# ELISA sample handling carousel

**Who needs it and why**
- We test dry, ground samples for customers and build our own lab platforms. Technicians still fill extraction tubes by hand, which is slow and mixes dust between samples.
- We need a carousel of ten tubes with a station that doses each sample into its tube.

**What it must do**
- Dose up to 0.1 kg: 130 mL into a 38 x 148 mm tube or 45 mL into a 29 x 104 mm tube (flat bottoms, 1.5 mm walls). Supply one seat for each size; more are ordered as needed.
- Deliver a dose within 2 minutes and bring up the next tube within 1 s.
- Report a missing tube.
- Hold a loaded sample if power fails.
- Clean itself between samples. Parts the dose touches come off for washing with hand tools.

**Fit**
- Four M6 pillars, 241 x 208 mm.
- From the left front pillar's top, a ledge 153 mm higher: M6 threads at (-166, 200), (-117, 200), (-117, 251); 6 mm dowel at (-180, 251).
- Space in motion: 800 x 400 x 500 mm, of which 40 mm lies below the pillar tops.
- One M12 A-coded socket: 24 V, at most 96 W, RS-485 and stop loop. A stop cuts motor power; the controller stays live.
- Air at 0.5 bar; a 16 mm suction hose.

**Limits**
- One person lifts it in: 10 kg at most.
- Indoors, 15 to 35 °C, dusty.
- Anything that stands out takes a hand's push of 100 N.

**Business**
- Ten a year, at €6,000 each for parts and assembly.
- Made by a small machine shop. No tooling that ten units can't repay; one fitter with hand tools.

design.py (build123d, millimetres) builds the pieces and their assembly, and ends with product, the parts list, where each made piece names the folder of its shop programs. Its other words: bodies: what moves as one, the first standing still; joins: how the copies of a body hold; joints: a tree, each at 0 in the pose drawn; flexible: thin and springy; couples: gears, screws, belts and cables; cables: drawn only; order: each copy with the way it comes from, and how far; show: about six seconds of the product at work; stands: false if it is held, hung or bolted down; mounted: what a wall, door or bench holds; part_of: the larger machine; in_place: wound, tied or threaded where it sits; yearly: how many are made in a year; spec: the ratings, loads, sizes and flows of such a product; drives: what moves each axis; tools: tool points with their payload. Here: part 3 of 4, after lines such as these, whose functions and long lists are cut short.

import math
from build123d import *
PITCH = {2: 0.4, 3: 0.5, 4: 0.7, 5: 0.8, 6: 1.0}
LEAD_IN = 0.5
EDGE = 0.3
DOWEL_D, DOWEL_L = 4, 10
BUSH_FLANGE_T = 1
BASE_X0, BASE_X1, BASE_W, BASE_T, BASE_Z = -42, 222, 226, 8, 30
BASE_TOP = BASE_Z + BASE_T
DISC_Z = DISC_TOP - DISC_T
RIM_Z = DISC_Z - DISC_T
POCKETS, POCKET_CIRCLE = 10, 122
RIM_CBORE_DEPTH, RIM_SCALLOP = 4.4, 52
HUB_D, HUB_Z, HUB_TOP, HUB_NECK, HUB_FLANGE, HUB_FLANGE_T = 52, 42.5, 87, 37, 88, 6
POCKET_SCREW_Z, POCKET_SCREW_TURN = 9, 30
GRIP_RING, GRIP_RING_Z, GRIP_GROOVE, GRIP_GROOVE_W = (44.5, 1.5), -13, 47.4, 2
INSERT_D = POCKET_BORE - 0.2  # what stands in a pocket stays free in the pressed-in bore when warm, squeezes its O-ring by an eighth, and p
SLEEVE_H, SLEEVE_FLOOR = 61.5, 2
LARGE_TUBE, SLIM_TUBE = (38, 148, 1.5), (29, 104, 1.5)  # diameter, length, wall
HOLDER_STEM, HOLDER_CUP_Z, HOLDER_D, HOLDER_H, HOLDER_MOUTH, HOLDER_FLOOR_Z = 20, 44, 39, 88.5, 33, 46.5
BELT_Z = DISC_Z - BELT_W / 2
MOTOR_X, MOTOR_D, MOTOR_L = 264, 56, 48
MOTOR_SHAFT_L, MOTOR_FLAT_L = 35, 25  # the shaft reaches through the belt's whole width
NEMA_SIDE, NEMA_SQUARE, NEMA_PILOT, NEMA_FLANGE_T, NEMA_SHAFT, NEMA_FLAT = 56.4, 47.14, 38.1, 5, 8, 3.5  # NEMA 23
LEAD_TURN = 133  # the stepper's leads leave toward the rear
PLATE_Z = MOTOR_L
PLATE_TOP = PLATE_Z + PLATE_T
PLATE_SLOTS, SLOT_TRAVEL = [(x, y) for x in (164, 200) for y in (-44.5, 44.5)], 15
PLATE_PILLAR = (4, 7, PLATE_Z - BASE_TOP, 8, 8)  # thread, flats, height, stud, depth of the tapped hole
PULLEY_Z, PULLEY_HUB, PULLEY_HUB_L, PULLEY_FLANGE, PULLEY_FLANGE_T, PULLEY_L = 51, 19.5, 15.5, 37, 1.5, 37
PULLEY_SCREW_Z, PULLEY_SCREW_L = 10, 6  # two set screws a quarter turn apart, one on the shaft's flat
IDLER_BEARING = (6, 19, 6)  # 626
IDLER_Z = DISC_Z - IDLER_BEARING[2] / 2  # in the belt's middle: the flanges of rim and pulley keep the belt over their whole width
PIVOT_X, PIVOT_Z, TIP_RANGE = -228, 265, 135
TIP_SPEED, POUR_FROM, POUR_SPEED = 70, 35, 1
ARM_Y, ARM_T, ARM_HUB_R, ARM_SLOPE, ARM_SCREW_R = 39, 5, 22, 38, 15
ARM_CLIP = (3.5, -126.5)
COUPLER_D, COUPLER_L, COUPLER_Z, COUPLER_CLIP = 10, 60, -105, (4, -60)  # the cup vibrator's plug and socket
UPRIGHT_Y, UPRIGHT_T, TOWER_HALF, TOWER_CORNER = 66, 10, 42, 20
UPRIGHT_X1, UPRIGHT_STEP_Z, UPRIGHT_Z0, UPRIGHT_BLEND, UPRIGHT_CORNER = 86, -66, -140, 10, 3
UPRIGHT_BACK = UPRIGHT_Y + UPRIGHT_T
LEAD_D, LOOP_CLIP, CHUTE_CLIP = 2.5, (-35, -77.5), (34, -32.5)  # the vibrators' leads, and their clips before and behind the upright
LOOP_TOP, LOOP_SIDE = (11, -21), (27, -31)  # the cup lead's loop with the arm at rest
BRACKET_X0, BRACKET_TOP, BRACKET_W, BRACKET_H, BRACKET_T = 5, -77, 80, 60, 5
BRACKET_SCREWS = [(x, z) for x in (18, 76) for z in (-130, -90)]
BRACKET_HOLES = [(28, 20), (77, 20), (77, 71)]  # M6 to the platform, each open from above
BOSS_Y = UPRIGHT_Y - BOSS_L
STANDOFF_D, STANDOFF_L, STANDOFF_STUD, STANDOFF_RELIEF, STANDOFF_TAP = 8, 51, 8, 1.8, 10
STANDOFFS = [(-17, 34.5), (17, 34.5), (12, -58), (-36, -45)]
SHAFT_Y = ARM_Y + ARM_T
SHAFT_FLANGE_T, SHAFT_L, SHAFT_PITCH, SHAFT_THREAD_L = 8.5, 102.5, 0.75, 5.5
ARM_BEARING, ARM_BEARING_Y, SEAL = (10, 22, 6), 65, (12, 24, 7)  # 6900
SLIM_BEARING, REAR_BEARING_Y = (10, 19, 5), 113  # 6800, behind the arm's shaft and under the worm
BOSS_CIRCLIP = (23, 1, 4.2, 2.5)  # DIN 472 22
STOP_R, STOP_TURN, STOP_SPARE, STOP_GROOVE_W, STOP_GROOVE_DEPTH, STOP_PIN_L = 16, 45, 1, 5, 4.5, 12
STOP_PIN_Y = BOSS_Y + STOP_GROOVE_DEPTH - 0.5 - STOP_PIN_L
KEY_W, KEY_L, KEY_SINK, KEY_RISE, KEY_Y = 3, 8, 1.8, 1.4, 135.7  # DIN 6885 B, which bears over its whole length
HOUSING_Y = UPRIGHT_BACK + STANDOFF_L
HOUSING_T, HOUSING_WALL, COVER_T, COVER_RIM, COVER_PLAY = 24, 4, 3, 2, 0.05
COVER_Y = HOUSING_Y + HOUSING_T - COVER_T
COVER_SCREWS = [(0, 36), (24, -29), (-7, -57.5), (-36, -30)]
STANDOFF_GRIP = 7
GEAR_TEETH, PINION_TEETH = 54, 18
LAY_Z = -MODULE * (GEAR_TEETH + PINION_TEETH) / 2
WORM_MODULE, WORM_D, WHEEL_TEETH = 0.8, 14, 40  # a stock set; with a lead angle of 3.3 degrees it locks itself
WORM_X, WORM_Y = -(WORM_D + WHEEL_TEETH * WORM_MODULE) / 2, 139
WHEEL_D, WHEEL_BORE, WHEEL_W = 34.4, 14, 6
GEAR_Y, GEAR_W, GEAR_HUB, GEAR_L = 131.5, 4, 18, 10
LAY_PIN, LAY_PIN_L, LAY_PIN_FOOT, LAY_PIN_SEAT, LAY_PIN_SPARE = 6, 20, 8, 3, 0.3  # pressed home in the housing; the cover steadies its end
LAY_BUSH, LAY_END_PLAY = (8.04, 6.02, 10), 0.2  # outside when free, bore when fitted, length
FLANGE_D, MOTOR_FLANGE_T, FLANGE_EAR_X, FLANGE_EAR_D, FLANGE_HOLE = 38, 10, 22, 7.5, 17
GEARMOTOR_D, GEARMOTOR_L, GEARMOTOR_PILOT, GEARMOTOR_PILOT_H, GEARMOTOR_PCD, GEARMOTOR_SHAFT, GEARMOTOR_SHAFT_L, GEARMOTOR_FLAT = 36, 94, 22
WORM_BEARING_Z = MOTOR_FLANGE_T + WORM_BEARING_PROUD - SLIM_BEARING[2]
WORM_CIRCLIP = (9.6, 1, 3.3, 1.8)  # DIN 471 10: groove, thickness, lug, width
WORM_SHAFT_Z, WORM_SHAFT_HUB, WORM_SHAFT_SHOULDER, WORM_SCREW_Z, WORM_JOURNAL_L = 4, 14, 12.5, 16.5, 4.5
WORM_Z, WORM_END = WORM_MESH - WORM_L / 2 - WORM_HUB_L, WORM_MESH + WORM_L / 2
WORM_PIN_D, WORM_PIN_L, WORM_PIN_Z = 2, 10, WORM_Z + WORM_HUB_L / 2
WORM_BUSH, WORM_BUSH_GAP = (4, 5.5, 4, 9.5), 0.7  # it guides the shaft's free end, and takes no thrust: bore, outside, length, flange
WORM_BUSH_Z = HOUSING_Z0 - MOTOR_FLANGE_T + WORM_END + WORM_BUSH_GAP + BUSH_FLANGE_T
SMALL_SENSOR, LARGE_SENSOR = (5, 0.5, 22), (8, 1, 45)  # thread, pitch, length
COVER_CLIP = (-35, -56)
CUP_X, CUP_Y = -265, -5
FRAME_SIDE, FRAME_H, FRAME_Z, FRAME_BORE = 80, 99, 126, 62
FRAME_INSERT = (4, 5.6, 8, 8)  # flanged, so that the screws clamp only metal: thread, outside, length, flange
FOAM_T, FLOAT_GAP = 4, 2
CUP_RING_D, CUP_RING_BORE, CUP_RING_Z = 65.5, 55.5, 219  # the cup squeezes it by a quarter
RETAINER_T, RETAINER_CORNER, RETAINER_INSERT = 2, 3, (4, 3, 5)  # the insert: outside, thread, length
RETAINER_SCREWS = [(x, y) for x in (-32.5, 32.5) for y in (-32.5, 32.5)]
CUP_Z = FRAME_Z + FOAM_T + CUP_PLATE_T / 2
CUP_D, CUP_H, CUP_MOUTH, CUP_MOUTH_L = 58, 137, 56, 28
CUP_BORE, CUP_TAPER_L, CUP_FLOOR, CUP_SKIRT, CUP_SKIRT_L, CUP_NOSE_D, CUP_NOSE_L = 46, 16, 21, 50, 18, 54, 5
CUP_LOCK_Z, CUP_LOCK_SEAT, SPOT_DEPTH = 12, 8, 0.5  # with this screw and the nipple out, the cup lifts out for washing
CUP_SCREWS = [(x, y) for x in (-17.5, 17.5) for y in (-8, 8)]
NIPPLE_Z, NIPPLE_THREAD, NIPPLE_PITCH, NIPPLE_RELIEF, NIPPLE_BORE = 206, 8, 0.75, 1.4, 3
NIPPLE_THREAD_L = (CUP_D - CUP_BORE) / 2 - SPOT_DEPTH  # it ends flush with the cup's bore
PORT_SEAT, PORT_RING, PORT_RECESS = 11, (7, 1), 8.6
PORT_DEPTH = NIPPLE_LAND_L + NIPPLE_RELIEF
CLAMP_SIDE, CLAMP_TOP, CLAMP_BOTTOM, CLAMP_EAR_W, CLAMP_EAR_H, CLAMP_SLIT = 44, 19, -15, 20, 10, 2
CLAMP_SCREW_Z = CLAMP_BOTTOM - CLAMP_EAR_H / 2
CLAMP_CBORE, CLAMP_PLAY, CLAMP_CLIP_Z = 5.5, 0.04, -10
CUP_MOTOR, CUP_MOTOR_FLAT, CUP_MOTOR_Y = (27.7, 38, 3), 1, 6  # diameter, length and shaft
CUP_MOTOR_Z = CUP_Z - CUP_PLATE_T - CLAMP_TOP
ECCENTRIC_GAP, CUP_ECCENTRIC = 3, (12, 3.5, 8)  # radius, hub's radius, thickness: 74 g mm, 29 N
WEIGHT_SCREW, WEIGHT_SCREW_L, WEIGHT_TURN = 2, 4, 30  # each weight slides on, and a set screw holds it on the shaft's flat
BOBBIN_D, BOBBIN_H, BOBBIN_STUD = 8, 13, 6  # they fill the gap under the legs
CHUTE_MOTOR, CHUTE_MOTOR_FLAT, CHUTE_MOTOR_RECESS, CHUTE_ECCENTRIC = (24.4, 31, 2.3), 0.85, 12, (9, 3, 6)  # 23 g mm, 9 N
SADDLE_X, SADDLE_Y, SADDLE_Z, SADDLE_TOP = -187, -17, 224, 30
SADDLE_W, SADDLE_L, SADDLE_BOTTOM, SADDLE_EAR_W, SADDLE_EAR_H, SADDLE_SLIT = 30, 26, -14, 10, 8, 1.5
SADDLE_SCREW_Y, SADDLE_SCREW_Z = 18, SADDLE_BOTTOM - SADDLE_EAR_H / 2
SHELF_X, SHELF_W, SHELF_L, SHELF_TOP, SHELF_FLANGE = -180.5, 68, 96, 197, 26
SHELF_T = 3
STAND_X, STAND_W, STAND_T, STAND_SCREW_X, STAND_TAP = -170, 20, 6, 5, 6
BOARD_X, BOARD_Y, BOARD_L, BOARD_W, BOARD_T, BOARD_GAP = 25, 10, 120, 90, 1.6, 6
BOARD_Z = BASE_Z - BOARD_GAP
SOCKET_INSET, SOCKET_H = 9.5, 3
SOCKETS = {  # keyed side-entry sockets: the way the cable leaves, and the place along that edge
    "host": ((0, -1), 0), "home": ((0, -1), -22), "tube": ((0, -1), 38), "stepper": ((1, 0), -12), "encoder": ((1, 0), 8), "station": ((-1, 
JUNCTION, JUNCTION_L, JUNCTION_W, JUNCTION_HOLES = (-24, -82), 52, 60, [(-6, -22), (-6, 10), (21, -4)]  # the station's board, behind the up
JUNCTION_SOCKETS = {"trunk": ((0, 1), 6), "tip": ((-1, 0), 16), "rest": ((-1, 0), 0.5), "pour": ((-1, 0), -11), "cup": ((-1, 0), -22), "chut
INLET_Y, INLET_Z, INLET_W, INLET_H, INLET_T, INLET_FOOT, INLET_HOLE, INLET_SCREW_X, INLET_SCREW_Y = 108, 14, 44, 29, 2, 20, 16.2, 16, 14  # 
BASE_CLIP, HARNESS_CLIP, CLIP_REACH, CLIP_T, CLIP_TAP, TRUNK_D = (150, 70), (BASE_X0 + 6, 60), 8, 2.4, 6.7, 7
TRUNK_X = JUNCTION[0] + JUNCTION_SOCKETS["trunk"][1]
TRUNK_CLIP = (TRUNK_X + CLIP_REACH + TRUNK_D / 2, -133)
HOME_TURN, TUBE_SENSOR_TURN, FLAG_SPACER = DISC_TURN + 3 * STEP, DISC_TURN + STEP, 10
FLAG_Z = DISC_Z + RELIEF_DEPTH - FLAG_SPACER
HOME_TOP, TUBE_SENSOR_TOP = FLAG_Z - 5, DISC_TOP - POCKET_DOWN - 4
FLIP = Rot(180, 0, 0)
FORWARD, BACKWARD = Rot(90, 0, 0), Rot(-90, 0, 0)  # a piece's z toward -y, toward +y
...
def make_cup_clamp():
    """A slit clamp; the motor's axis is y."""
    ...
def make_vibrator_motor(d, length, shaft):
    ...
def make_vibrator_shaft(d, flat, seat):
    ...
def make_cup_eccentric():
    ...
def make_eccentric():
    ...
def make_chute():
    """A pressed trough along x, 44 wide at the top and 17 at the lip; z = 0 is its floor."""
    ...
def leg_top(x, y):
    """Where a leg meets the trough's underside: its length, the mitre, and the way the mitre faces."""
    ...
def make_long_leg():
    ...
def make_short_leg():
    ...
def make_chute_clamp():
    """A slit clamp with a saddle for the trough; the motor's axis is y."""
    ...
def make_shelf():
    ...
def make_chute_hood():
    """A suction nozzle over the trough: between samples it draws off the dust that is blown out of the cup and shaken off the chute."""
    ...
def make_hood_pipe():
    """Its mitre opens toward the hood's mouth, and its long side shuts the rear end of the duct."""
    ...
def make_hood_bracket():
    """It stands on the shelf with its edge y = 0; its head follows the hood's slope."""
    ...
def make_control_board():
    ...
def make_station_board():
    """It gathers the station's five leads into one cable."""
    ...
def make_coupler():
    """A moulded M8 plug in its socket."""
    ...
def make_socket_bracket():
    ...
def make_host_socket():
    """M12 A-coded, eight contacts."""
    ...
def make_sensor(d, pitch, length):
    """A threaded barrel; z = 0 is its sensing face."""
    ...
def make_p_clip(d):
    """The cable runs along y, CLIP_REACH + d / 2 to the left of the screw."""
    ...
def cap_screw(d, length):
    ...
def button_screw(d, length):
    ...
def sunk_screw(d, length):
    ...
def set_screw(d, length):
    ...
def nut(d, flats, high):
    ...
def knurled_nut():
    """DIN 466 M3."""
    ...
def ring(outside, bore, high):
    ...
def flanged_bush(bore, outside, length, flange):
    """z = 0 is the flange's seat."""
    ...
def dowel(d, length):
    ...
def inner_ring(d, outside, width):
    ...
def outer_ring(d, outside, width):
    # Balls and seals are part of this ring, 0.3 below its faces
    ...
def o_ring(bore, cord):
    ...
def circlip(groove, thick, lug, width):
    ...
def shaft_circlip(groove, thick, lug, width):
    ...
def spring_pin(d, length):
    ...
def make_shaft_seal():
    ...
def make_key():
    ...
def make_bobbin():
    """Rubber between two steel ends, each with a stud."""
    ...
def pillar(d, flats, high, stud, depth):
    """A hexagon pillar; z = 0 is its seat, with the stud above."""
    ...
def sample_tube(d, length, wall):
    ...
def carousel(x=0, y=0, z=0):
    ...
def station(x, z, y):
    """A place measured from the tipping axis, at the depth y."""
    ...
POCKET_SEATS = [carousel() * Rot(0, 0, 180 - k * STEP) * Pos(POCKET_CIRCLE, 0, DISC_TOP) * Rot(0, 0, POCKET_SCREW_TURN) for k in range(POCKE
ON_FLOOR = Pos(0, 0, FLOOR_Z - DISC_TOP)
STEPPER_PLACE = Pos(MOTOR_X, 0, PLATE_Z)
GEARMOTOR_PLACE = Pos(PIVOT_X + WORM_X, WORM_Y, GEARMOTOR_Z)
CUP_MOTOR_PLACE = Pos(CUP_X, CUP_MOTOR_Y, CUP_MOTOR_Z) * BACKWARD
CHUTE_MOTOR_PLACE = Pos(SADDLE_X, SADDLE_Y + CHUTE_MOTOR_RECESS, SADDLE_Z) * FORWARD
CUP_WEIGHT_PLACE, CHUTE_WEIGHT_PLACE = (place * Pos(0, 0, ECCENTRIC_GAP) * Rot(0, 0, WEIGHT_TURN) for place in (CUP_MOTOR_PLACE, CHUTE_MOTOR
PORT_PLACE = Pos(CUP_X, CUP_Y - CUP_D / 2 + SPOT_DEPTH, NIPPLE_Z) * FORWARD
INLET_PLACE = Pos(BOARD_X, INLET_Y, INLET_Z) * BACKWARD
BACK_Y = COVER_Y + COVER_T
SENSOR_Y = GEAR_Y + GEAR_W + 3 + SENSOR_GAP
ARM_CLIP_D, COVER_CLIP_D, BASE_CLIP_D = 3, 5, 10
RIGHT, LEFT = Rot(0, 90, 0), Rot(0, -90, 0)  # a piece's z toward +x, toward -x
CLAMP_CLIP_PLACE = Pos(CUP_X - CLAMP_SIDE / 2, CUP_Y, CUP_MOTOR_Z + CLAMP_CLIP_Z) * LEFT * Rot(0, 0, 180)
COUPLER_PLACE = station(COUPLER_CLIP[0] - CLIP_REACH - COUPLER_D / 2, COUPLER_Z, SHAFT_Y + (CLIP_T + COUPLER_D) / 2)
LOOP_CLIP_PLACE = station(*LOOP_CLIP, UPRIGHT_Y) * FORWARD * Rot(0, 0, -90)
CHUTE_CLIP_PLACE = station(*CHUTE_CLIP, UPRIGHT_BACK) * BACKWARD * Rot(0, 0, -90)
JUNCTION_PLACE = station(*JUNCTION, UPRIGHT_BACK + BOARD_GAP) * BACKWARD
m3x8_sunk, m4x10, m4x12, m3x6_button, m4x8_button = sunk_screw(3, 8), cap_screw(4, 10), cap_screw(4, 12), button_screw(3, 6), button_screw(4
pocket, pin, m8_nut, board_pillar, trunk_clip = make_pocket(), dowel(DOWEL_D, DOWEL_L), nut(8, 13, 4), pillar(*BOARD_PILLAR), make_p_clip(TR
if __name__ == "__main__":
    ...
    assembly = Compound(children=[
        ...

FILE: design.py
        *[carousel(x, y, DISC_Z - DOWEL_L / 2) * pin for x, y in RIM_DOWELS],  # Rim dowel
        *[carousel(x, y, RIM_Z + RIM_CBORE_DEPTH) * FLIP * m4x10 for x, y in RIM_SCREWS],  # Rim screw
        *[carousel(x, y, DISC_Z - HUB_FLANGE_T) * FLIP * m4x12 for x, y in HUB_SCREWS],  # Hub screw
        Pos(*HOME_SENSOR, FLAG_Z) * ring(8, 4.3, FLAG_SPACER),  # Flag spacer-1
        Pos(*HOME_SENSOR, FLAG_Z) * FLIP * cap_screw(4, 14),  # Flag screw-1
        *[seat * pocket for seat in POCKET_SEATS],  # Pocket
        *[seat * Pos(0, 0, GRIP_RING_Z) * o_ring(*GRIP_RING) for seat in POCKET_SEATS],  # Grip ring
        POCKET_SEATS[0] * ON_FLOOR * make_tube_sleeve(),  # Tube sleeve-1
        *[POCKET_SEATS[0] * Rot(0, 0, turn) * Pos(INSERT_D / 2 + 8, 0, POCKET_SCREW_Z) * RIGHT * set_screw(5, 8) for turn in (0, 180)],  # Pocket set screw

        POCKET_SEATS[0] * ON_FLOOR * Pos(0, 0, SLEEVE_FLOOR) * sample_tube(*LARGE_TUBE),  # Large tube-1
        POCKET_SEATS[1] * ON_FLOOR * make_tube_holder(),  # Tube holder-1
        POCKET_SEATS[1] * ON_FLOOR * Pos(0, 0, HOLDER_FLOOR_Z) * sample_tube(*SLIM_TUBE),  # Slim tube-1

        STEPPER_PLACE * make_motor_plate(),  # Motor plate-1
        *[Pos(x, y, BASE_TOP) * FLIP * pillar(*PLATE_PILLAR) for x, y in PLATE_SLOTS],  # Plate spacer
        *[Pos(x, y, PLATE_TOP) * button_screw(4, 12) for x, y in PLATE_SLOTS],  # Plate screw
        STEPPER_PLACE * make_stepper(),  # Stepper-1
        STEPPER_PLACE * flatted_shaft(NEMA_SHAFT, 20, MOTOR_SHAFT_L, NEMA_FLAT, MOTOR_FLAT_L),  # Stepper shaft-1
        *[STEPPER_PLACE * Pos(x, y, -NEMA_FLANGE_T) * FLIP * m4x10 for x, y in NEMA_SCREWS],  # Stepper screw
        Pos(MOTOR_X, 0, PULLEY_Z) * make_pulley(),  # Pulley-1
        Pos(MOTOR_X, NEMA_FLAT + PULLEY_SCREW_L, PULLEY_Z + PULLEY_SCREW_Z) * BACKWARD * set_screw(4, PULLEY_SCREW_L),  # Pulley set screw-1
        Pos(MOTOR_X - NEMA_SHAFT / 2 - PULLEY_SCREW_L, 0, PULLEY_Z + PULLEY_SCREW_Z) * LEFT * set_screw(4, PULLEY_SCREW_L),  # Pulley set screw-2
        *[Pos(x, y, PLATE_TOP) * make_idler_post() for x, y in IDLERS],  # Idler post
        *[Pos(x, y, PLATE_Z) * FLIP * m4x12 for x, y in IDLERS],  # Post screw
        *[Pos(x, y, IDLER_Z) * inner_ring(*IDLER_BEARING) for x, y in IDLERS],  # Idler inner ring
        *[Pos(x, y, IDLER_Z) * outer_ring(*IDLER_BEARING) for x, y in IDLERS],  # Idler outer ring
        *[Pos(x, y, IDLER_Z + IDLER_BEARING[2]) * m4x8_button for x, y in IDLERS],  # Idler screw
        Pos(0, 0, BELT_Z) * make_belt(),  # Belt-1

        station(UPRIGHT_X1, BRACKET_TOP, UPRIGHT_BACK) * Rot(0, 180, 0) * make_station_bracket(),  # Station bracket-1
        *[station(x, BRACKET_TOP, UPRIGHT_BACK + y) * cap_screw(6, 12) for x, y in BRACKET_HOLES[:2]],  # Platform screw
        station(0, 0, UPRIGHT_BACK) * FORWARD * make_upright(),  # Upright-1
        *[place * make_p_clip(LEAD_D) for place in (LOOP_CLIP_PLACE, CHUTE_CLIP_PLACE)],  # Lead clip
        *[place * Pos(0, 0, CLIP_T) * m4x8_button for place in (LOOP_CLIP_PLACE, CHUTE_CLIP_PLACE)],  # Lead clip screw
        *[station(x, z, UPRIGHT_BACK + BRACKET_T) * BACKWARD * cap_screw(6, 14) for x, z in BRACKET_SCREWS],  # Upright screw
        station(0, 0, BOSS_Y) * FORWARD * make_bearing_sleeve(),  # Bearing sleeve-1
        station(0, 0, ARM_BEARING_Y) * BACKWARD * inner_ring(*ARM_BEARING),  # Arm bearing inner ring-1
        station(0, 0, ARM_BEARING_Y) * BACKWARD * outer_ring(*ARM_BEARING),  # Arm bearing outer ring-1
        station(0, 0, REAR_BEARING_Y) * BACKWARD * inner_ring(*SLIM_BEARING),  # Rear bearing inner ring-1
        station(0, 0, REAR_BEARING_Y) * BACKWARD * outer_ring(*SLIM_BEARING),  # Rear bearing outer ring-1
        station(0, 0, ARM_BEARING_Y + ARM_BEARING[2]) * BACKWARD * make_bearing_spacer(),  # Bearing spacer-1
        station(0, 0, ARM_BEARING_Y) * FORWARD * circlip(*BOSS_CIRCLIP),  # Sleeve circlip-1
        station(0, 0, BOSS_Y + LEAD_IN) * BACKWARD * make_shaft_seal(),  # Shaft seal-1
        *[station(x, z, UPRIGHT_BACK) * FORWARD * make_standoff() for x, z in STANDOFFS],  # Standoff
        station(0, 0, HOUSING_Y) * FORWARD * make_gear_housing(),  # Gear housing-1
        *[station(x, z, HOUSING_Y + STANDOFF_GRIP) * BACKWARD * cap_screw(3, 16) for x, z in STANDOFFS],  # Housing screw
        *[station(x, z, HOUSING_Y + HOUSING_WALL) * BACKWARD * sunk_screw(3, 10) for x, z in BARREL_SCREWS],  # Sleeve screw
        station(0, 0, SHAFT_Y) * FORWARD * make_arm_shaft(),  # Arm shaft-1
        station(*polar(STOP_R, STOP_TURN), STOP_PIN_Y) * BACKWARD * dowel(DOWEL_D, STOP_PIN_L),  # Stop pin-1
        station(0, 0, GEAR_Y) * FORWARD * make_gear_spacer(),  # Gear spacer-1
        station(ARM_BEARING[0] / 2 - KEY_SINK, 0, KEY_Y) * RIGHT * Rot(0, 0, 90) * make_key(),  # Key-1
        station(0, 0, GEAR_Y) * FORWARD * make_output_gear(),  # Output gear-1
        station(*TIP_SENSORS[0], GEAR_Y + GEAR_W) * BACKWARD * cap_screw(3, 4),  # Target screw-1
        station(0, 0, GEAR_Y + GEAR_L) * BACKWARD * nut(10, 16, 5),  # Shaft nut-1
        station(0, LAY_Z, HOUSING_Y + HOUSING_WALL - LAY_PIN_SEAT) * BACKWARD * make_gear_pin(),  # Gear pin-1
        station(0, LAY_Z, WORM_Y) * FORWARD * make_worm_wheel(),  # Worm wheel-1
        station(0, LAY_Z, WORM_Y - WHEEL_W / 2) * FORWARD * Rot(0, 0, 180 / PINION_TEETH) * make_pinion(),  # Pinion-1
        station(0, LAY_Z, WORM_Y + WHEEL_W / 2 - EDGE) * FORWARD * ring(*LAY_BUSH),  # Pinion bush-1
        GEARMOTOR_PLACE * make_gear_motor(),  # Gear motor-1
        GEARMOTOR_PLACE * flatted_shaft(GEARMOTOR_SHAFT, 15, GEARMOTOR_SHAFT_L, GEARMOTOR_FLAT, 15),  # Gear motor shaft-1
        GEARMOTOR_PLACE * make_motor_flange(),  # Motor flange-1
        *[GEARMOTOR_PLACE * Pos(x, y, MOTOR_FLANGE_T) * sunk_screw(3, 16) for x, y in GEARMOTOR_SCREWS],  # Gear motor screw
        *[GEARMOTOR_PLACE * Pos(side * FLANGE_EAR_X, 0, 0) * FLIP * cap_screw(3, 16) for side in (-1, 1)],  # Flange screw
        GEARMOTOR_PLACE * Pos(0, 0, WORM_BEARING_Z) * inner_ring(*SLIM_BEARING),  # Worm bearing inner ring-1
        GEARMOTOR_PLACE * Pos(0, 0, WORM_BEARING_Z) * outer_ring(*SLIM_BEARING),  # Worm bearing outer ring-1
        GEARMOTOR_PLACE * Pos(0, 0, WORM_BEARING_Z - WORM_CIRCLIP[1]) * shaft_circlip(*WORM_CIRCLIP),  # Worm circlip-1
        GEARMOTOR_PLACE * make_worm_shaft(),  # Worm shaft-1
        GEARMOTOR_PLACE * Pos(0, 0, WORM_Z) * make_worm(),  # Worm-1
        GEARMOTOR_PLACE * Pos(0, 0, WORM_PIN_Z) * BACKWARD * spring_pin(WORM_PIN_D, WORM_PIN_L),  # Worm pin-1
        GEARMOTOR_PLACE * Pos(0, GEARMOTOR_FLAT + 4, WORM_SCREW_Z) * BACKWARD * set_screw(3, 4),  # Worm set screw-1
        station(WORM_X, WORM_BUSH_Z, WORM_Y) * FLIP * flanged_bush(*WORM_BUSH),  # Worm bush-1
        station(0, 0, COVER_Y) * FORWARD * make_gear_cover(),  # Gear cover-1
        *[station(x, z, BACK_Y) * BACKWARD * m3x8_sunk for x, z in COVER_SCREWS],  # Cover screw
        *[station(x, z, SENSOR_Y) * FORWARD * make_sensor(*SMALL_SENSOR) for x, z in TIP_SENSORS],  # Arm sensor
        *[station(x, z, BACK_Y) * BACKWARD * nut(5, 8, 2.7) for x, z in TIP_SENSORS],  # Arm sensor nut
        station(*COVER_CLIP, BACK_Y) * BACKWARD * make_p_clip(COVER_CLIP_D),  # Cover clip-1
        station(*COVER_CLIP, BACK_Y + CLIP_T) * BACKWARD * button_screw(4, 12),  # Cover clip screw-1
        *[station(x, z, UPRIGHT_BACK) * FORWARD * board_pillar for x, z in JUNCTION_SCREWS],  # Station board standoff
        JUNCTION_PLACE * make_station_board(),  # Station board-1
        *[station(x, z, UPRIGHT_BACK + BOARD_GAP + BOARD_T) * BACKWARD * m3x6_button for x, z in JUNCTION_SCREWS],  # Station board screw
        station(*TRUNK_CLIP, UPRIGHT_BACK) * BACKWARD * trunk_clip,  # Trunk clip-1
        station(*TRUNK_CLIP, UPRIGHT_BACK + CLIP_T) * BACKWARD * m4x8_button,  # Trunk clip screw-1

        station(0, 0, SHAFT_Y) * FORWARD * make_arm(),  # Arm-1
        *[station(x, z, ARM_Y) * FORWARD * sunk_screw(4, 12) for x, z in ARM_SCREWS],  # Arm screw
        station(*ARM_CLIP, SHAFT_Y) * BACKWARD * make_p_clip(ARM_CLIP_D),  # Arm clip-1
        station(*ARM_CLIP, ARM_Y) * FORWARD * button_screw(4, 12),  # Arm clip screw-1
        station(*ARM_CLIP, SHAFT_Y + CLIP_T) * BACKWARD * nut(4, 7, 3.2),  # Arm clip nut-1
        COUPLER_PLACE * make_coupler(),  # Cup coupler-1
        station(*COUPLER_CLIP, SHAFT_Y) * BACKWARD * make_p_clip(COUPLER_D),  # Coupler clip-1
        station(*COUPLER_CLIP, SHAFT_Y + CLIP_T) * BACKWARD * button_screw(4, 6),  # Coupler clip screw-1
        Pos(CUP_X, CUP_Y, FRAME_Z) * make_frame(),  # Frame-1
        *[station(x, z, ARM_Y - BUSH_FLANGE_T) * BACKWARD * flanged_bush(*FRAME_INSERT) for x, z in ARM_FRAME_SCREWS],  # Frame insert
        *[station(x, z, SHAFT_Y) * BACKWARD * sunk_screw(4, 12) for x, z in ARM_FRAME_SCREWS],  # Frame screw
        Pos(CUP_X, CUP_Y, CUP_RING_Z) * make_cup_ring(),  # Cup ring-1
        Pos(CUP_X, CUP_Y, FRAME_Z + FOAM_T) * make_seat_ring(),  # Seat ring-1
        Pos(CUP_X, CUP_Y, FRAME_Z) * make_seat_pad(),  # Seat pad-1
        Pos(CUP_X, CUP_Y, FRAME_Z - RETAINER_T) * make_cup_retainer(),  # Cup retainer-1
        *[Pos(CUP_X + x, CUP_Y + y, FRAME_Z) * ring(*RETAINER_INSERT) for x, y in RETAINER_SCREWS],  # Retainer insert
        *[Pos(CUP_X + x, CUP_Y + y, FRAME_Z - RETAINER_T) * FLIP * sunk_screw(3, 6) for x, y in RETAINER_SCREWS],  # Retainer screw
        Pos(CUP_X, CUP_Y, CUP_Z) * make_cup(),  # Cup-1
        Pos(CUP_X - CUP_D / 2 + SPOT_DEPTH, CUP_Y, CUP_Z + CUP_LOCK_Z) * LEFT * m4x10,  # Cup lock screw-1
        PORT_PLACE * make_inlet_nipple(),  # Inlet nipple-1
        PORT_PLACE * Pos(0, 0, -NIPPLE_THREAD_L) * make_check_valve(),  # Check valve-1
        PORT_PLACE * Pos(0, 0, NIPPLE_RELIEF / 2 - PORT_DEPTH) * o_ring(*PORT_RING),  # Nipple ring-1
        Pos(CUP_X, CUP_Y, CUP_Z) * make_cup_plate(),  # Cup plate-1
        Pos(CUP_X, CUP_Y, CUP_MOTOR_Z) * make_cup_clamp(),  # Cup clamp-1
        *[Pos(CUP_X + x, CUP_Y + y, CUP_MOTOR_Z + CLAMP_BOTTOM + CLAMP_CBORE) * FLIP * cap_screw(3, 35) for x, y in CUP_SCREWS],  # Cup screw
        Pos(CUP_X - CLAMP_EAR_W / 2, CUP_Y, CUP_MOTOR_Z + CLAMP_SCREW_Z) * LEFT * cap_screw(4, 20),  # Cup clamp screw-1
        CLAMP_CLIP_PLACE * make_p_clip(ARM_CLIP_D),  # Clamp clip-1
        CLAMP_CLIP_PLACE * Pos(0, 0, CLIP_T) * m4x8_button,  # Clamp clip screw-1
        CUP_MOTOR_PLACE * make_vibrator_motor(*CUP_MOTOR),  # Cup vibrator-1
        CUP_MOTOR_PLACE * Rot(0, 0, WEIGHT_TURN - 90) * make_vibrator_shaft(CUP_MOTOR[2], CUP_MOTOR_FLAT, CUP_ECCENTRIC[2]),  # Cup vibrator shaft-1
        CUP_WEIGHT_PLACE * make_cup_eccentric(),  # Cup eccentric-1
        CUP_WEIGHT_PLACE * Pos(CUP_MOTOR_FLAT + WEIGHT_SCREW_L, 0, CUP_ECCENTRIC[2] / 2) * RIGHT * set_screw(WEIGHT_SCREW, WEIGHT_SCREW_L),  # Eccentric set screw-1
        CHUTE_MOTOR_PLACE * make_vibrator_motor(*CHUTE_MOTOR),  # Chute vibrator-1
        CHUTE_MOTOR_PLACE * Rot(0, 0, WEIGHT_TURN - 90) * make_vibrator_shaft(CHUTE_MOTOR[2], CHUTE_MOTOR_FLAT, CHUTE_ECCENTRIC[2]),  # Chute vibrator shaft-1
        CHUTE_WEIGHT_PLACE * make_eccentric(),  # Eccentric-1
        CHUTE_WEIGHT_PLACE * Pos(CHUTE_MOTOR_FLAT + WEIGHT_SCREW_L, 0, CHUTE_ECCENTRIC[2] / 2) * RIGHT * set_screw(WEIGHT_SCREW, WEIGHT_SCREW_L),  # Eccentric set screw-2

        Pos(SHELF_X, UPRIGHT_Y, SHELF_TOP) * make_shelf(),  # Shelf-1
        *[station(x, z, UPRIGHT_Y - SHELF_T) * FORWARD * button_screw(5, 12) for x, z in SHELF_SCREWS],  # Shelf screw
        CHUTE_PLACE * make_chute(),  # Chute-1
        *[Pos(x, y, SHELF_TOP + BOBBIN_H) * Rot(0, 0, leg_top(x, y)[2]) * make_long_leg() for x, y in LEGS[:2]],  # Long leg
        *[Pos(x, y, SHELF_TOP + BOBBIN_H) * Rot(0, 0, leg_top(x, y)[2]) * make_short_leg() for x, y in LEGS[2:]],  # Short leg
        Pos(SADDLE_X, SADDLE_Y, SADDLE_Z) * make_chute_clamp(),  # Chute clamp-1
        Pos(SADDLE_X - SADDLE_EAR_W / 2, SADDLE_Y + SADDLE_SCREW_Y, SADDLE_Z + SADDLE_SCREW_Z) * LEFT * cap_screw(3, 10),  # Chute clamp screw-1
        *[Pos(x, y, SHELF_TOP) * make_bobbin() for x, y in LEGS],  # Bobbin
        *[Pos(x, y, SHELF_TOP - SHELF_T) * FLIP * knurled_nut() for x, y in LEGS],  # Bobbin nut
        *[Pos(x, y, SHELF_TOP - SHELF_T) * FLIP * button_screw(3, 8) for x, y in STAND_SCREWS],  # Foot screw
        Pos(STAND_X, STAND_Y, SHELF_TOP) * FORWARD * make_hood_bracket(),  # Hood bracket-1
        HOOD_PLACE * make_chute_hood(),  # Chute hood-1
        PIPE_PLACE * make_hood_pipe(),  # Hood pipe-1
        *[Pos(p.X, STAND_Y, p.Z) * BACKWARD * button_screw(3, 12) for p in HOOD_SCREW_POINTS],  # Hood screw

        *[Pos(x, y, BASE_Z) * board_pillar for x, y in BOARD_SCREWS],  # Board standoff
        Pos(BOARD_X, BOARD_Y, BOARD_Z) * FLIP * make_control_board(),  # Control board-1
        *[Pos(x, y, BOARD_Z - BOARD_T) * FLIP * m3x6_button for x, y in BOARD_SCREWS],  # Board screw
        Pos(BOARD_X, INLET_Y, BASE_Z) * make_socket_bracket(),  # Socket bracket-1
        *[Pos(x, y, BASE_Z - INLET_T) * FLIP * m4x8_button for x, y in INLET_SCREWS],  # Socket bracket screw
        INLET_PLACE * make_host_socket(),  # Host socket-1
        INLET_PLACE * Pos(0, 0, -INLET_T - 3) * nut(16, 19, 3),  # Host socket nut-1
        Pos(*HOME_SENSOR, HOME_TOP) * make_sensor(*LARGE_SENSOR),  # Home sensor-1
        Pos(*TUBE_SENSOR, TUBE_SENSOR_TOP) * make_sensor(*LARGE_SENSOR),  # Tube sensor-1
        *[Pos(x, y, BASE_TOP) * m8_nut for x, y in (HOME_SENSOR, TUBE_SENSOR)],  # Sensor nut
        Pos(*BASE_CLIP, BASE_Z) * Rot(0, 0, 90) * FLIP * make_p_clip(BASE_CLIP_D),  # Base clip-1
        Pos(*HARNESS_CLIP, BASE_Z) * FLIP * trunk_clip,  # Trunk clip-2
        *[Pos(x, y, BASE_Z - CLIP_T) * FLIP * m4x8_button for x, y in (BASE_CLIP, HARNESS_CLIP)],  # Base clip screw
    ])


# ======== product
def copies(name, count=1):
    return [f"{name}-{k + 1}" for k in range(count)]


def made(name, material, finish, **more):
    return {name: {"folder": name.lower().replace(" ", "_"), "material": material, "finish": finish, **more}}


def bought(names, what, **more):
    return {name: {"bought": what, **more} for name in ([names] if isinstance(names, str) else names)}


def thread(male, d, pitch, start, end):
    return {"male": male, "d": d, "pitch": pitch, "from": list(start), "to": list(end)}


def put(names, way, travel, **more):
    return {"put": [names] if isinstance(names, str) else names, "from": list(way), "travel": travel, **more}


def xyz(place):
    return [round(v, 3) for v in place.position]


def socket(name, out=0):
    """The mouth of a socket on the board, or a point further out along its cable."""
    (wx, wy), along = SOCKETS[name]
    x, y = wx * (BOARD_L / 2 - SOCKET_INSET + out) + abs(wy) * along, wy * (BOARD_W / 2 - SOCKET_INSET + out) + abs(wx) * along
    return ["base", [BOARD_X + x, BOARD_Y - y, BOARD_Z - BOARD_T - SOCKET_H], [-wx, wy, 0]]


def cable(d, *points):
    return {"d": d, "finish": "black rubber", "through": [list(p) if isinstance(p[0], str) else ["base", list(p[0]), list(p[1])] for p in points]}


def junction(name, out=0):
    """The same for the station's board."""
    (wx, wy), along = JUNCTION_SOCKETS[name]
    x, y = wx * (JUNCTION_L / 2 - SOCKET_INSET + out) + abs(wy) * along, wy * (JUNCTION_W / 2 - SOCKET_INSET + out) + abs(wx) * along
    return ["base", xyz(JUNCTION_PLACE * Pos(x, y, BOARD_T + SOCKET_H)), [-wx, 0, wy]]


def down_the_cover(name, k):
    """Through the cover's clip, and round the gearbox to the station's board."""
    x, y, z = PIVOT_X + COVER_CLIP[0] - CLIP_REACH - COVER_CLIP_D / 2, BACK_Y + (CLIP_T + COVER_CLIP_D) / 2, PIVOT_Z + COVER_CLIP[1]
    (dx, dy), (bend_x, bend_y, bend_z) = polar(COVER_CLIP_D / 4, 180 * k + 180), junction(name, 28)[1]
    return (((x + dx, y + dy, z + 8), BELOW), ((x + dx, y + dy, z - 6), BELOW), ((x - 14, WORM_Y, bend_z - 3), (-0.4, -1, 0)), ((bend_x, bend_y + 14, bend_z), IN_FRONT),
            junction(name, 14), junction(name))


def arm_sensor_cable(name, k):
    x, y, z = PIVOT_X + TIP_SENSORS[k][0], SENSOR_Y + SMALL_SENSOR[2], PIVOT_Z + TIP_SENSORS[k][1]
    return cable(2.5, ((x, y, z), BEHIND), ((x - 9, y + 11, z - 7), (-0.8, 0, -0.6)), *down_the_cover(name, k))


def trunk_cable():
    """Down the upright's back, along the platform's frame, and through the clip at the base's edge."""
    x, y, z = PIVOT_X + TRUNK_X, UPRIGHT_BACK + (CLIP_T + TRUNK_D) / 2, PIVOT_Z + TRUNK_CLIP[1]
    clip_x, clip_y, clip_z = HARNESS_CLIP[0] - CLIP_REACH - TRUNK_D / 2, HARNESS_CLIP[1], BASE_Z - (CLIP_T + TRUNK_D) / 2
    return cable(TRUNK_D, (junction("trunk")[1], BELOW), ((x, y, z + 5), BELOW), ((x, y, z - 10), BELOW), ((x + 10, y + 30, 65), BELOW), ((x + 50, y + 40, clip_z), TO_RIGHT),
                 ((clip_x - 35, clip_y + 46, clip_z), (1, -0.3, 0)), ((clip_x, clip_y + 5, clip_z), IN_FRONT), ((clip_x, clip_y - 5, clip_z), IN_FRONT),
                 ((clip_x - 3, clip_y - 28, clip_z - 3), IN_FRONT), socket("station"))


def cup_lead():
    """From the motor's rear end, away from its weight, through two clips to the plug."""
    x, y, z = xyz(CLAMP_CLIP_PLACE * Pos(-CLIP_REACH - ARM_CLIP_D / 2, 0, (CLIP_T + ARM_CLIP_D) / 2))
    end = CUP_MOTOR_Y - CUP_MOTOR[1]
    way = [((CUP_X - 5, end, z), IN_FRONT), (((CUP_X - 5 + x) / 2, end - 10, z), TO_LEFT), ((x, end, z), BEHIND), ((x, y + 20, z), BEHIND), ((CUP_X, ARM_CABLE_Y, z), TO_RIGHT),
           ((ARM_CABLE_X, ARM_CABLE_Y, ARM_CLIP_Z - 7), ABOVE), ((ARM_CABLE_X, ARM_CABLE_Y, ARM_CLIP_Z + 5), ABOVE), (xyz(COUPLER_PLACE), ABOVE)]
    return cable(ARM_CLIP_D, *[["arm", list(at), list(heading)] for at, heading in way])

def through_clip(place, way):
    """Both ends of a lead's way through its clip."""
    middle = (place * Pos(-CLIP_REACH - LEAD_D / 2, 0, (CLIP_T + LEAD_D) / 2)).position
    return [(xyz(Pos(middle + Vector(way) * along)), way) for along in (-5, 5)]


def cup_loop():
    """A lead made for drag chains, plugged at both ends: 135 of it lie slack between arm and upright, and roll round the boss as the arm tips, bent no tighter than 16."""
    start, clip, plug = xyz(COUPLER_PLACE * Pos(0, 0, COUPLER_L)), through_clip(LOOP_CLIP_PLACE, TO_LEFT), junction("cup", 14)
    (_, y0, z0), (x1, y1, z1) = clip[1][0], plug[1]
    return cable(LEAD_D, ["arm", start, ABOVE], ["arm", xyz(station(*LOOP_TOP, BOSS_Y + 2)), TO_RIGHT], ["arm", xyz(station(*LOOP_SIDE, BOSS_Y + 5)), (0.5, 0, -1)], *clip,
                 ((x1, y0, z0), TO_LEFT), ((x1 - (y1 - y0) / 2, (y0 + y1) / 2, (z0 + z1) / 2), (0, 1, 0.2)), plug, junction("cup"))


def chute_lead():
    """From the motor's rear end, round the upright's edge and through its clip."""
    clip = through_clip(CHUTE_CLIP_PLACE, TO_LEFT)
    (x, y, z), end = clip[0][0], SADDLE_Y + CHUTE_MOTOR_RECESS + CHUTE_MOTOR[1]
    return cable(LEAD_D, ((SADDLE_X - 6, end, SADDLE_Z), BEHIND), ((x + 14, y - 12, z), BEHIND), ((x + 2, y, z), TO_LEFT), clip[1],
                 ((x - 32, y + 6, z + 3), TO_LEFT), junction("chute", 11), junction("chute"))


def stepper_cable(name, d, z, side):
    (x, y), way = polar(MOTOR_D / 2, LEAD_TURN), (*polar(1, LEAD_TURN), 0)
    clip_y, clip_z = BASE_CLIP[1] - CLIP_REACH - BASE_CLIP_D / 2 + side, BASE_Z - (CLIP_T + BASE_CLIP_D) / 2
    return cable(d, ((MOTOR_X + x, y, z), way), ((BASE_CLIP[0] + 12, clip_y, clip_z), TO_LEFT), ((BASE_CLIP[0] - 6, clip_y, clip_z), TO_LEFT), socket(name, 12), socket(name))


ABOVE, BELOW, BEHIND, IN_FRONT, TO_RIGHT, TO_LEFT = (0, 0, 1), (0, 0, -1), (0, 1, 0), (0, -1, 0), (1, 0, 0), (-1, 0, 0)
ALUMINIUM, SHEET, STAINLESS, WETTED, ACETAL = "aluminium 6061-T6", "aluminium 5052-H32", "stainless steel 303", "stainless steel 316", "acetal (POM)"
GEAR_STEEL = "alloy steel 42CrMo4"  # as sold, 30 HRC; the gears run in grease
FOAM = "foam"  # soft silicone foam sheet
BLUE_GREY, GREY, DARK_GREY = "#979bb0 anodised aluminium", "#8c9090 anodised aluminium", "#5f6262 anodised aluminium"
BRIGHT_STEEL, MATT_STEEL = "#979bb0 stainless steel", "#8c9090 stainless steel"
ARM_CABLE_X, ARM_CABLE_Y = PIVOT_X + ARM_CLIP[0] - CLIP_REACH - ARM_CLIP_D / 2, SHAFT_Y + (CLIP_T + ARM_CLIP_D) / 2
ARM_CLIP_Z = PIVOT_Z + ARM_CLIP[1]
POCKET_NAMES = copies("Pocket", POCKETS)

product = {
    "name": "ELISA sample handling carousel",
    "yearly": 10,
    "part_of": "ELISA automation platform",
    "stands": False,
    "mounted": ["Base plate-1", "Station bracket-1"],
    "pieces": {
        **made("Base plate", ALUMINIUM, BLUE_GREY),
        **made("Spindle", STAINLESS, "stainless steel"),
        **made("End washer", STAINLESS, "stainless steel"),
        **made("Hub", ALUMINIUM, BLUE_GREY),
        **made("Hub spacer", ALUMINIUM, "aluminium"),
        **made("Spindle spacer", STAINLESS, "stainless steel"),
        **made("Hub cap", ALUMINIUM, BLUE_GREY),
        **made("Disc", ALUMINIUM, BLUE_GREY),
        **made("Toothed rim", ALUMINIUM, BLUE_GREY),
        **made("Pocket", ALUMINIUM, BLUE_GREY),
        **made("Tube sleeve", ACETAL, "dark grey plastic"),
        **made("Tube holder", ACETAL, "white plastic"),
        **made("Motor plate", ALUMINIUM, BLUE_GREY),
        **made("Idler post", STAINLESS, BRIGHT_STEEL),
        **made("Station bracket", "aluminium 6063-T6", BLUE_GREY),
        **made("Upright", ALUMINIUM, GREY, threads=[thread(False, 4, PITCH[4], (x, z, 0), (x, z, UPRIGHT_T)) for x, z in STANDOFFS]),
        **made("Bearing sleeve", ALUMINIUM, BLUE_GREY),
        **made("Standoff", STAINLESS, BRIGHT_STEEL, threads=[thread(True, 4, PITCH[4], (0, 0, STANDOFF_RELIEF), (0, 0, STANDOFF_STUD))]),
        **made("Arm shaft", STAINLESS, BRIGHT_STEEL, threads=[thread(True, ARM_BEARING[0], SHAFT_PITCH, (0, 0, SHAFT_THREAD_L - SHAFT_L), (0, 0, -SHAFT_L))]),
        **made("Bearing spacer", ALUMINIUM, "aluminium"),
        **made("Gear spacer", STAINLESS, "stainless steel"),
        **made("Gear housing", ALUMINIUM, GREY),
        **made("Gear cover", ALUMINIUM, GREY),
        **made("Output gear", GEAR_STEEL, "blackened steel"),
        **made("Pinion", GEAR_STEEL, "blackened steel"),
        **made("Worm shaft", STAINLESS, "stainless steel"),
        **made("Motor flange", ALUMINIUM, GREY),
        **made("Arm", "stainless steel 304", MATT_STEEL),
        **made("Frame", ACETAL, "white plastic"),
        **made("Cup ring", FOAM, "grey foam"),
        **made("Seat ring", FOAM, "grey foam"),
        **made("Seat pad", FOAM, "grey foam"),
        **made("Cup retainer", SHEET, DARK_GREY),
        **made("Cup", ALUMINIUM, GREY, threads=[thread(False, NIPPLE_THREAD, NIPPLE_PITCH, *[(0, y - CUP_D / 2 + SPOT_DEPTH, NIPPLE_Z - CUP_Z) for y in (PORT_DEPTH, NIPPLE_THREAD_L)])]),
        **made("Inlet nipple", WETTED, BRIGHT_STEEL, threads=[thread(True, NIPPLE_THREAD, NIPPLE_PITCH, (0, 0, -PORT_DEPTH), (0, 0, -NIPPLE_THREAD_L))]),
        **made("Cup plate", ALUMINIUM, GREY),
        **made("Cup clamp", ALUMINIUM, DARK_GREY),
        **made("Cup eccentric", "brass C360", "nickel"),
        **made("Eccentric", "brass C360", "nickel"),
        **made("Shelf", SHEET, GREY),
        **made("Chute", WETTED, BRIGHT_STEEL),
        **made("Long leg", WETTED, BRIGHT_STEEL),
        **made("Short leg", WETTED, BRIGHT_STEEL),
        **made("Chute clamp", WETTED, BRIGHT_STEEL),
        **made("Hood bracket", ALUMINIUM, GREY),
        **made("Chute hood", ALUMINIUM, BLUE_GREY),
        **made("Socket bracket", SHEET, GREY),
        **made("Control board", "FR4", "green plastic"),
        **made("Station board", "FR4", "green plastic"),
        **made("Gear pin", GEAR_STEEL, "ground steel"),
        **made("Hood pipe", "aluminium 6063-T6", BLUE_GREY),

        **bought("Stepper", STEPPER_NAME := "round NEMA 23 stepper motor, 56 x 48, D shaft 8 x 35, 0.55 N m, 1.5 A, with encoder", material="steel", finish="#979bb0 paint", grams=580),
        **bought("Stepper shaft", STEPPER_NAME, material="steel", finish="steel", grams=21),
        **bought("Pulley", "timing pulley, 10 teeth L, flanged, long hub, bore 8", material=ALUMINIUM, finish=BLUE_GREY, grams=46,
                 threads=[thread(False, 4, PITCH[4], *[(*polar(d / 2, turn), PULLEY_SCREW_Z) for d in (NEMA_SHAFT, PULLEY_HUB)]) for turn in (90, 180)]),
        **bought("Belt", "timing belt 465 L 037, polyurethane with polyester cords, 9.5 wide, endless, 124 teeth", material="rubber", finish="clear", grams=33, flexible=True),
        **bought("Gear motor", GEARMOTOR_NAME := "planetary gear motor 36 mm, shaft 6, 24 V, 1500 rpm, 0.14 N m, 1 A, with encoder", material="steel", finish="#979bb0 paint", grams=337,
                 threads=[thread(False, 3, PITCH[3], (x, y, 0), (x, y, -7)) for x, y in GEARMOTOR_SCREWS]),
        **bought("Gear motor shaft", GEARMOTOR_NAME, material="steel", finish="steel", grams=7.5),
        **bought("Worm", "hardened and ground worm, module 0.8, one start, right hand, pitch diameter 14, bore 6", material="hardened steel, 55 HRC", finish="ground steel", grams=18),
        **bought("Worm wheel", "throated bronze worm wheel, module 0.8, 40 teeth, 6 wide, bore 14 H7", material="phosphor bronze", finish="bronze", grams=35),
        **bought("Cup vibrator", CUP_MOTOR_NAME := "brushed DC motor 28 x 38, D shaft 3 in ball bearings, 24 V, 6000 rpm, 0.008 N m, 0.3 A", material="steel", finish="zinc steel", grams=70),
        **bought("Cup vibrator shaft", CUP_MOTOR_NAME, material="steel", finish="steel", grams=1.2),
        **bought("Chute vibrator", CHUTE_MOTOR_NAME := "brushed DC motor 24 x 31, D shaft 2.3, 24 V, 6000 rpm, 0.003 N m, 0.15 A", material="steel", finish="zinc steel", grams=48),
        **bought("Chute vibrator shaft", CHUTE_MOTOR_NAME, material="steel", finish="steel", grams=0.5),
        **bought("Home sensor", "inductive proximity sensor M8x1, 24 V, PNP, 2 mm", material="brass", finish="nickel", grams=15, threads=[thread(True, *LARGE_SENSOR[:2], (0, 0, 3 - LARGE_SENSOR[2]), (0, 0, 0))]),
        **bought("Tube sensor", "laser diffuse sensor M8x1, 24 V, PNP, 5 to 80 mm", material="brass", finish="nickel", grams=15, threads=[thread(True, *LARGE_SENSOR[:2], (0, 0, 3 - LARGE_SENSOR[2]), (0, 0, 0))]),
        **bought("Arm sensor", "inductive proximity sensor M5x0.5, 24 V, PNP, 1.5 mm", material="stainless steel", finish="stainless steel", grams=3, threads=[thread(True, *SMALL_SENSOR[:2], (0, 0, 3 - SMALL_SENSOR[2]), (0, 0, 0))]),
        **bought("Host socket", SOCKET_NAME := "M12 panel socket, A-coded, 8 contacts of 2 A, with nut", material="brass, nickel plated", finish="nickel", grams=21,
                 threads=[thread(True, 16, 1.5, (0, 0, -15), (0, 0, 0)), thread(False, 12, 1, (0, 0, -5), (0, 0, 4))]),
        **bought("Host socket nut", SOCKET_NAME, material="brass, nickel plated", finish="nickel", grams=2.8, threads=[thread(False, 16, 1.5, (0, 0, 0), (0, 0, 3))]),
        **bought(["Hub bearing inner ring", "Hub bearing outer ring"], "BEARING 6004"),
        **bought(["Arm bearing inner ring", "Arm bearing outer ring"], "BEARING 6900"),
        **bought(["Rear bearing inner ring", "Rear bearing outer ring", "Worm bearing inner ring", "Worm bearing outer ring"], "BEARING 6800"),
        **bought(["Idler inner ring", "Idler outer ring"], "BEARING 626", finish="blackened steel"),
        **bought("Hub circlip", "bore circlip DIN 472 42 x 1.75, groove 44.5 x 1.85", material="spring steel", finish="blackened spring steel", grams=5.4, flexible=True),
        **bought("Sleeve circlip", "bore circlip DIN 472 22 x 1, groove 23 x 1.1", material="spring steel", finish="blackened spring steel", grams=1, flexible=True),
        **bought("Wave washer", "wave spring washer 20 x 28 x 0.3, for 20 mm shaft, 40 N", material="spring steel", finish="spring steel", grams=0.7, flexible=True),
        **bought("Worm circlip", "shaft circlip DIN 471 10 x 1, groove 9.6 x 1.1", material="spring steel", finish="blackened spring steel", grams=0.4, flexible=True),
        **bought("Worm pin", "spring pin ISO 8752 2 x 10", material="spring steel", finish="blackened spring steel", grams=0.15, flexible=True),
        **bought("Pinion bush", "wrapped composite plain bush 6 x 8 x 10, PTFE lined", material="steel", finish="bronze", grams=1.7),
        **bought("Cup coupler", "M8 plug and socket, 3 contacts of 3 A, moulded on their cables", material="TPU", finish="black plastic", grams=9),
        **bought("Shaft seal", "rotary shaft seal 12 x 24 x 7, type A, nbr", material="rubber", finish="black rubber", grams=4.8),
        **bought("Check valve", "cartridge check valve 5 x 8, flush poppet, opens at 0.1 bar", material=WETTED, finish="stainless steel", grams=0.8),
        **bought("Key", "parallel key DIN6885 B 3 x 3 x 8, steel C45", material="steel C45", finish="steel", grams=0.5),
        **bought("Grip ring", "ORING 44.5x1.5"),
        **bought("Cap ring", "ORING 34x1.5"),
        **bought("Nipple ring", "ORING 7x1", material="rubber EPDM"),
        **bought("Bobbin", "rubber buffer mount 8 x 13 M3, 30 Shore A, 5 N/mm, two studs 6 mm", material="rubber", finish="grey rubber", grams=1.9,
                 threads=[thread(True, 3, PITCH[3], (0, 0, BOBBIN_H), (0, 0, BOBBIN_H + BOBBIN_STUD)), thread(True, 3, PITCH[3], (0, 0, 0), (0, 0, -BOBBIN_STUD))]),
        **bought(["Board standoff", "Station board standoff"], "brass board pillar M3, 6 high, with stud", material="brass", finish="brass", grams=1.4,
                 threads=[thread(True, 3, PITCH[3], (0, 0, 0), (0, 0, 6)), thread(False, 3, PITCH[3], (0, 0, -BOARD_GAP), (0, 0, 5 - BOARD_GAP))]),
        **bought("Plate spacer", "brass hexagon pillar M4, 10 high, with stud", material="brass", finish="nickel", grams=3.6,
                 threads=[thread(True, 4, PITCH[4], (0, 0, 0), (0, 0, PLATE_PILLAR[3])), thread(False, 4, PITCH[4], (0, 0, -PLATE_PILLAR[2]), (0, 0, PLATE_PILLAR[4] - PLATE_PILLAR[2]))]),
        **bought("Flag spacer", "aluminium round spacer M4 x 10, plain, outside 8", material="aluminium", finish="aluminium", grams=1),
        **bought("Frame insert", "flanged knurled brass insert M4 x 8, for plastics", material="brass", finish="brass", grams=1,
                 threads=[thread(False, 4, PITCH[4], (0, 0, BUSH_FLANGE_T), (0, 0, BUSH_FLANGE_T - FRAME_INSERT[2]))]),
        **bought("Retainer insert", "knurled brass insert M3 x 5, for plastics", material="brass", finish="brass", grams=0.25, threads=[thread(False, 3, PITCH[3], (0, 0, 0), (0, 0, RETAINER_INSERT[2]))]),
        **{name: {"bought": f"nylon P-clip {d} mm, 10 wide, M4, black", "material": "pa6", "finish": "black plastic", "grams": 0.7, "flexible": True}
           for name, d in (("Arm clip", ARM_CLIP_D), ("Clamp clip", ARM_CLIP_D), ("Coupler clip", COUPLER_D), ("Cover clip", COVER_CLIP_D), ("Lead clip", LEAD_D), ("Trunk clip", TRUNK_D), ("Base clip", BASE_CLIP_D))},
        **bought("Large tube", "sample tube 38 x 148, flat bottom", material="PP", finish="white plastic", grams=24, prop=True),
        **bought("Slim tube", "sample tube 29 x 104, flat bottom", material="PP", finish="white plastic", grams=13, prop=True),
        **bought("Rim dowel", "ISO2338 4x10"),
        **bought("Stop pin", "hardened dowel pin 4 m6 x 12, steel, ISO 8734", material="hardened steel, 60 HRC", finish="ground steel", grams=1.2),
        **bought("Worm bush", "flanged plain bush 4 x 5.5 x 4, flange 9.5, plastic", material="filled pa6 with solid lubricant", finish="dark grey plastic", grams=0.1),
        **bought("Target screw", "ISO4762 M3x4"),
        **bought("Chute clamp screw", "ISO4762 M3x10"),
        **bought(["Housing screw", "Flange screw"], "ISO4762 M3x16"),
        **bought("Cup screw", "ISO4762 M3x35"),
        **bought(["Rim screw", "Stepper screw", "Cup lock screw"], "ISO4762 M4x10"),
        **bought(["Hub screw", "Post screw"], "ISO4762 M4x12"),
        **bought("Flag screw", "ISO4762 M4x14"),
        **bought("Cup clamp screw", "ISO4762 M4x20"),
        **bought("Spindle screw", "ISO4762 M5x12"),
        **bought("Upright screw", "ISO4762 M6x14"),
        **bought("Platform screw", "ISO4762 M6x12", hosted=True),  # the other five that hold bracket and base come with the platform
        **bought("Foot screw", "ISO7380 M3x8"),
        **bought(["Board screw", "Station board screw"], "ISO7380 M3x6"),
        **bought("Hood screw", "ISO7380 M3x12"),
        **bought("Coupler clip screw", "ISO7380 M4x6"),
        **bought(["Idler screw", "Socket bracket screw", "Base clip screw", "Trunk clip screw", "Clamp clip screw", "Lead clip screw"], "ISO7380 M4x8"),
        **bought(["Cover clip screw", "Plate screw", "Arm clip screw"], "ISO7380 M4x12"),
        **bought("Shelf screw", "ISO7380 M5x12"),
        **bought("Retainer screw", "ISO10642 M3x6"),
        **bought("Cover screw", "ISO10642 M3x8"),
        **bought("Sleeve screw", "ISO10642 M3x10"),
        **bought("Gear motor screw", "ISO10642 M3x16"),
        **bought(["Arm screw", "Frame screw"], "ISO10642 M4x12"),
        **bought("End screw", "ISO10642 M6x16"),
        **bought("Eccentric set screw", "ISO4026 M2x4"),
        **bought("Worm set screw", "ISO4026 M3x4"),
        **bought("Pulley set screw", "ISO4026 M4x6"),
        **bought("Pocket set screw", "ISO4026 M5x8"),
        **bought("Bobbin nut", "DIN466 M3"),  # finger tight: with them off and its motor out of the clamp, the chute lifts out for washing
        **bought("Arm clip nut", "ISO4032 M4"),
        **bought("Arm sensor nut", "ISO4035 M5x0.5"),
        **bought("Sensor nut", "ISO4035 M8x1"),
        **bought("Shaft nut", "ISO4035 M10x0.75"),
    },
    "bodies": {
        "base": ["Base plate-1"],
        "carousel": ["Hub-1", *copies("Hub bearing outer ring", 2), "Hub spacer-1", "Hub circlip-1", "Hub cap-1", "Cap ring-1", "Disc-1", "Toothed rim-1", *copies("Rim dowel", 2),
                     *copies("Rim screw", POCKETS), *copies("Hub screw", POCKETS), "Flag spacer-1", "Flag screw-1", *POCKET_NAMES, *copies("Grip ring", POCKETS),
                     "Tube sleeve-1", *copies("Pocket set screw", 2), "Large tube-1", "Tube holder-1", "Slim tube-1"],
        "pulley": ["Stepper shaft-1", "Pulley-1", *copies("Pulley set screw", 2)],
        "front idler": ["Idler outer ring-1"],
        "rear idler": ["Idler outer ring-2"],
        "arm": ["Arm shaft-1", "Arm bearing inner ring-1", "Rear bearing inner ring-1", "Bearing spacer-1", "Gear spacer-1", "Stop pin-1", "Key-1", "Output gear-1", "Target screw-1",
                "Shaft nut-1", "Arm-1", *copies("Arm screw", 4), "Arm clip-1", "Arm clip screw-1", "Arm clip nut-1", "Cup coupler-1", "Coupler clip-1", "Coupler clip screw-1",
                "Frame-1", *copies("Frame insert", 4), *copies("Frame screw", 4), "Cup ring-1", "Seat ring-1", "Seat pad-1", "Cup retainer-1", *copies("Retainer insert", 4), *copies("Retainer screw", 4),
                "Cup-1", "Cup lock screw-1", "Inlet nipple-1", "Check valve-1", "Nipple ring-1",
                "Cup plate-1", "Cup clamp-1", *copies("Cup screw", 4), "Cup clamp screw-1", "Clamp clip-1", "Clamp clip screw-1", "Cup vibrator-1"],
        "layshaft": ["Worm wheel-1", "Pinion-1", "Pinion bush-1"],
        "worm": ["Gear motor shaft-1", "Worm shaft-1", "Worm-1", "Worm pin-1", "Worm set screw-1", "Worm bearing inner ring-1", "Worm circlip-1"],
        "cup eccentric": ["Cup vibrator shaft-1", "Cup eccentric-1", "Eccentric set screw-1"],
        "chute eccentric": ["Chute vibrator shaft-1", "Eccentric-1", "Eccentric set screw-2"],
    },
    # Screws, nuts and set screws in metal go in with medium threadlocker, which is no join of its own here
    "joins": [
        *[[name, "Disc-1", "press"] for name in POCKET_NAMES + copies("Rim dowel", 2)],
        *[[name, "Hub-1", "press"] for name in copies("Hub bearing outer ring", 2)],
        *[[name, "Bearing sleeve-1", "press"] for name in ("Arm bearing outer ring-1", "Rear bearing outer ring-1", "Shaft seal-1")],
        *[[name, "Frame-1", "press"] for name in copies("Frame insert", 4) + copies("Retainer insert", 4)],
        ["Hub cap-1", "Hub-1", "rests"],  # its O-ring keeps it there
        ["Stop pin-1", "Arm shaft-1", "press"],
        ["Gear pin-1", "Gear housing-1", "press"],
        ["Worm bush-1", "Gear housing-1", "press"],
        ["Worm bearing outer ring-1", "Motor flange-1", "press"],
        ["Worm pin-1", "Worm shaft-1", "press"],
        ["Pinion bush-1", "Pinion-1", "press"],
        ["Pinion-1", "Worm wheel-1", "press"],
        ["Check valve-1", "Inlet nipple-1", "glue"],  # retaining compound, which seals it too
        ["Hood pipe-1", "Chute hood-1", "glue"],  # epoxy
        ["Cup coupler-1", "Coupler clip-1", "clamp"],
        ["Cup vibrator-1", "Cup clamp-1", "clamp"],
        ["Chute vibrator-1", "Chute clamp-1", "clamp"],
        *[[name, "Chute-1", "weld"] for name in copies("Long leg", 2) + copies("Short leg", 2) + ["Chute clamp-1"]],  # TIG, from below
    ],
    "joints": [
        {"name": "index", "type": "hinge", "on": "base", "moves": "carousel", "at": [0, 0, DISC_Z], "axis": [0, 0, 1]},
        {"name": "stepper rotor", "type": "hinge", "on": "base", "moves": "pulley", "at": xyz(STEPPER_PLACE), "axis": [0, 0, 1]},
        *[{"name": name, "type": "hinge", "on": "base", "moves": name, "at": [x, y, IDLER_Z], "axis": [0, 0, 1]} for name, (x, y) in zip(("front idler", "rear idler"), IDLERS)],
        # The stop pin meets the ends of its groove one degree beyond this range
        {"name": "tip", "type": "hinge", "on": "base", "moves": "arm", "at": [PIVOT_X, ARM_BEARING_Y, PIVOT_Z], "axis": [0, 1, 0], "range": [0, TIP_RANGE]},
        {"name": "layshaft", "type": "hinge", "on": "base", "moves": "layshaft", "at": [PIVOT_X, WORM_Y, PIVOT_Z + LAY_Z], "axis": [0, 1, 0]},
        {"name": "worm", "type": "hinge", "on": "base", "moves": "worm", "at": xyz(GEARMOTOR_PLACE), "axis": [0, 0, 1]},
        {"name": "shake cup", "type": "hinge", "on": "arm", "moves": "cup eccentric", "at": xyz(CUP_MOTOR_PLACE), "axis": [0, 1, 0]},
        {"name": "shake chute", "type": "hinge", "on": "base", "moves": "chute eccentric", "at": xyz(CHUTE_MOTOR_PLACE), "axis": [0, 1, 0]},
    ],
    "couples": [
        {"follows": "stepper rotor", "drive": "index", "between": ["Pulley-1", "Toothed rim-1"], "belt": "Belt-1"},
        # The idlers run on the back of an uncrossed belt; "crossed" only gives their sense
        {"follows": "front idler", "drive": "index", "between": ["Idler outer ring-1", "Toothed rim-1"], "belt": "Belt-1", "crossed": True},
        {"follows": "rear idler", "drive": "index", "between": ["Idler outer ring-2", "Disc-1"], "belt": "Belt-1", "crossed": True},
        {"follows": "layshaft", "drive": "tip", "ratio": -GEAR_TEETH / PINION_TEETH, "between": ["Pinion-1", "Output gear-1"]},
        {"follows": "worm", "drive": "layshaft", "ratio": -WHEEL_TEETH, "between": ["Worm-1", "Worm wheel-1"]},
    ],
    "drives": [
        # 0.55 N m x 10.5, less the belt's loss; rated at half of that
        {"joint": "index", "by": ["Stepper-1", "Stepper shaft-1"], "rated": 2.8, "peak": 5.4, "speed": 72},
        # 0.11 N m at the current limit x 120 x an efficiency of 0.42
        {"joint": "tip", "by": ["Gear motor-1", "Gear motor shaft-1"], "rated": 3, "peak": 5.5, "speed": TIP_SPEED},
        {"joint": "shake cup", "by": ["Cup vibrator-1", "Cup vibrator shaft-1"], "rated": 0.008, "peak": 0.04, "speed": 36000},
        {"joint": "shake chute", "by": ["Chute vibrator-1", "Chute vibrator shaft-1"], "rated": 0.003, "peak": 0.015, "speed": 36000},
    ],
    "tools": [
        {"on": "Cup-1", "at": [CUP_X, CUP_Y, CUP_Z + CUP_FLOOR + 25], "payload_kg": 0.1},
        {"on": "Pocket-1", "at": xyz(POCKET_SEATS[0]), "payload_kg": 0.1},
    ],
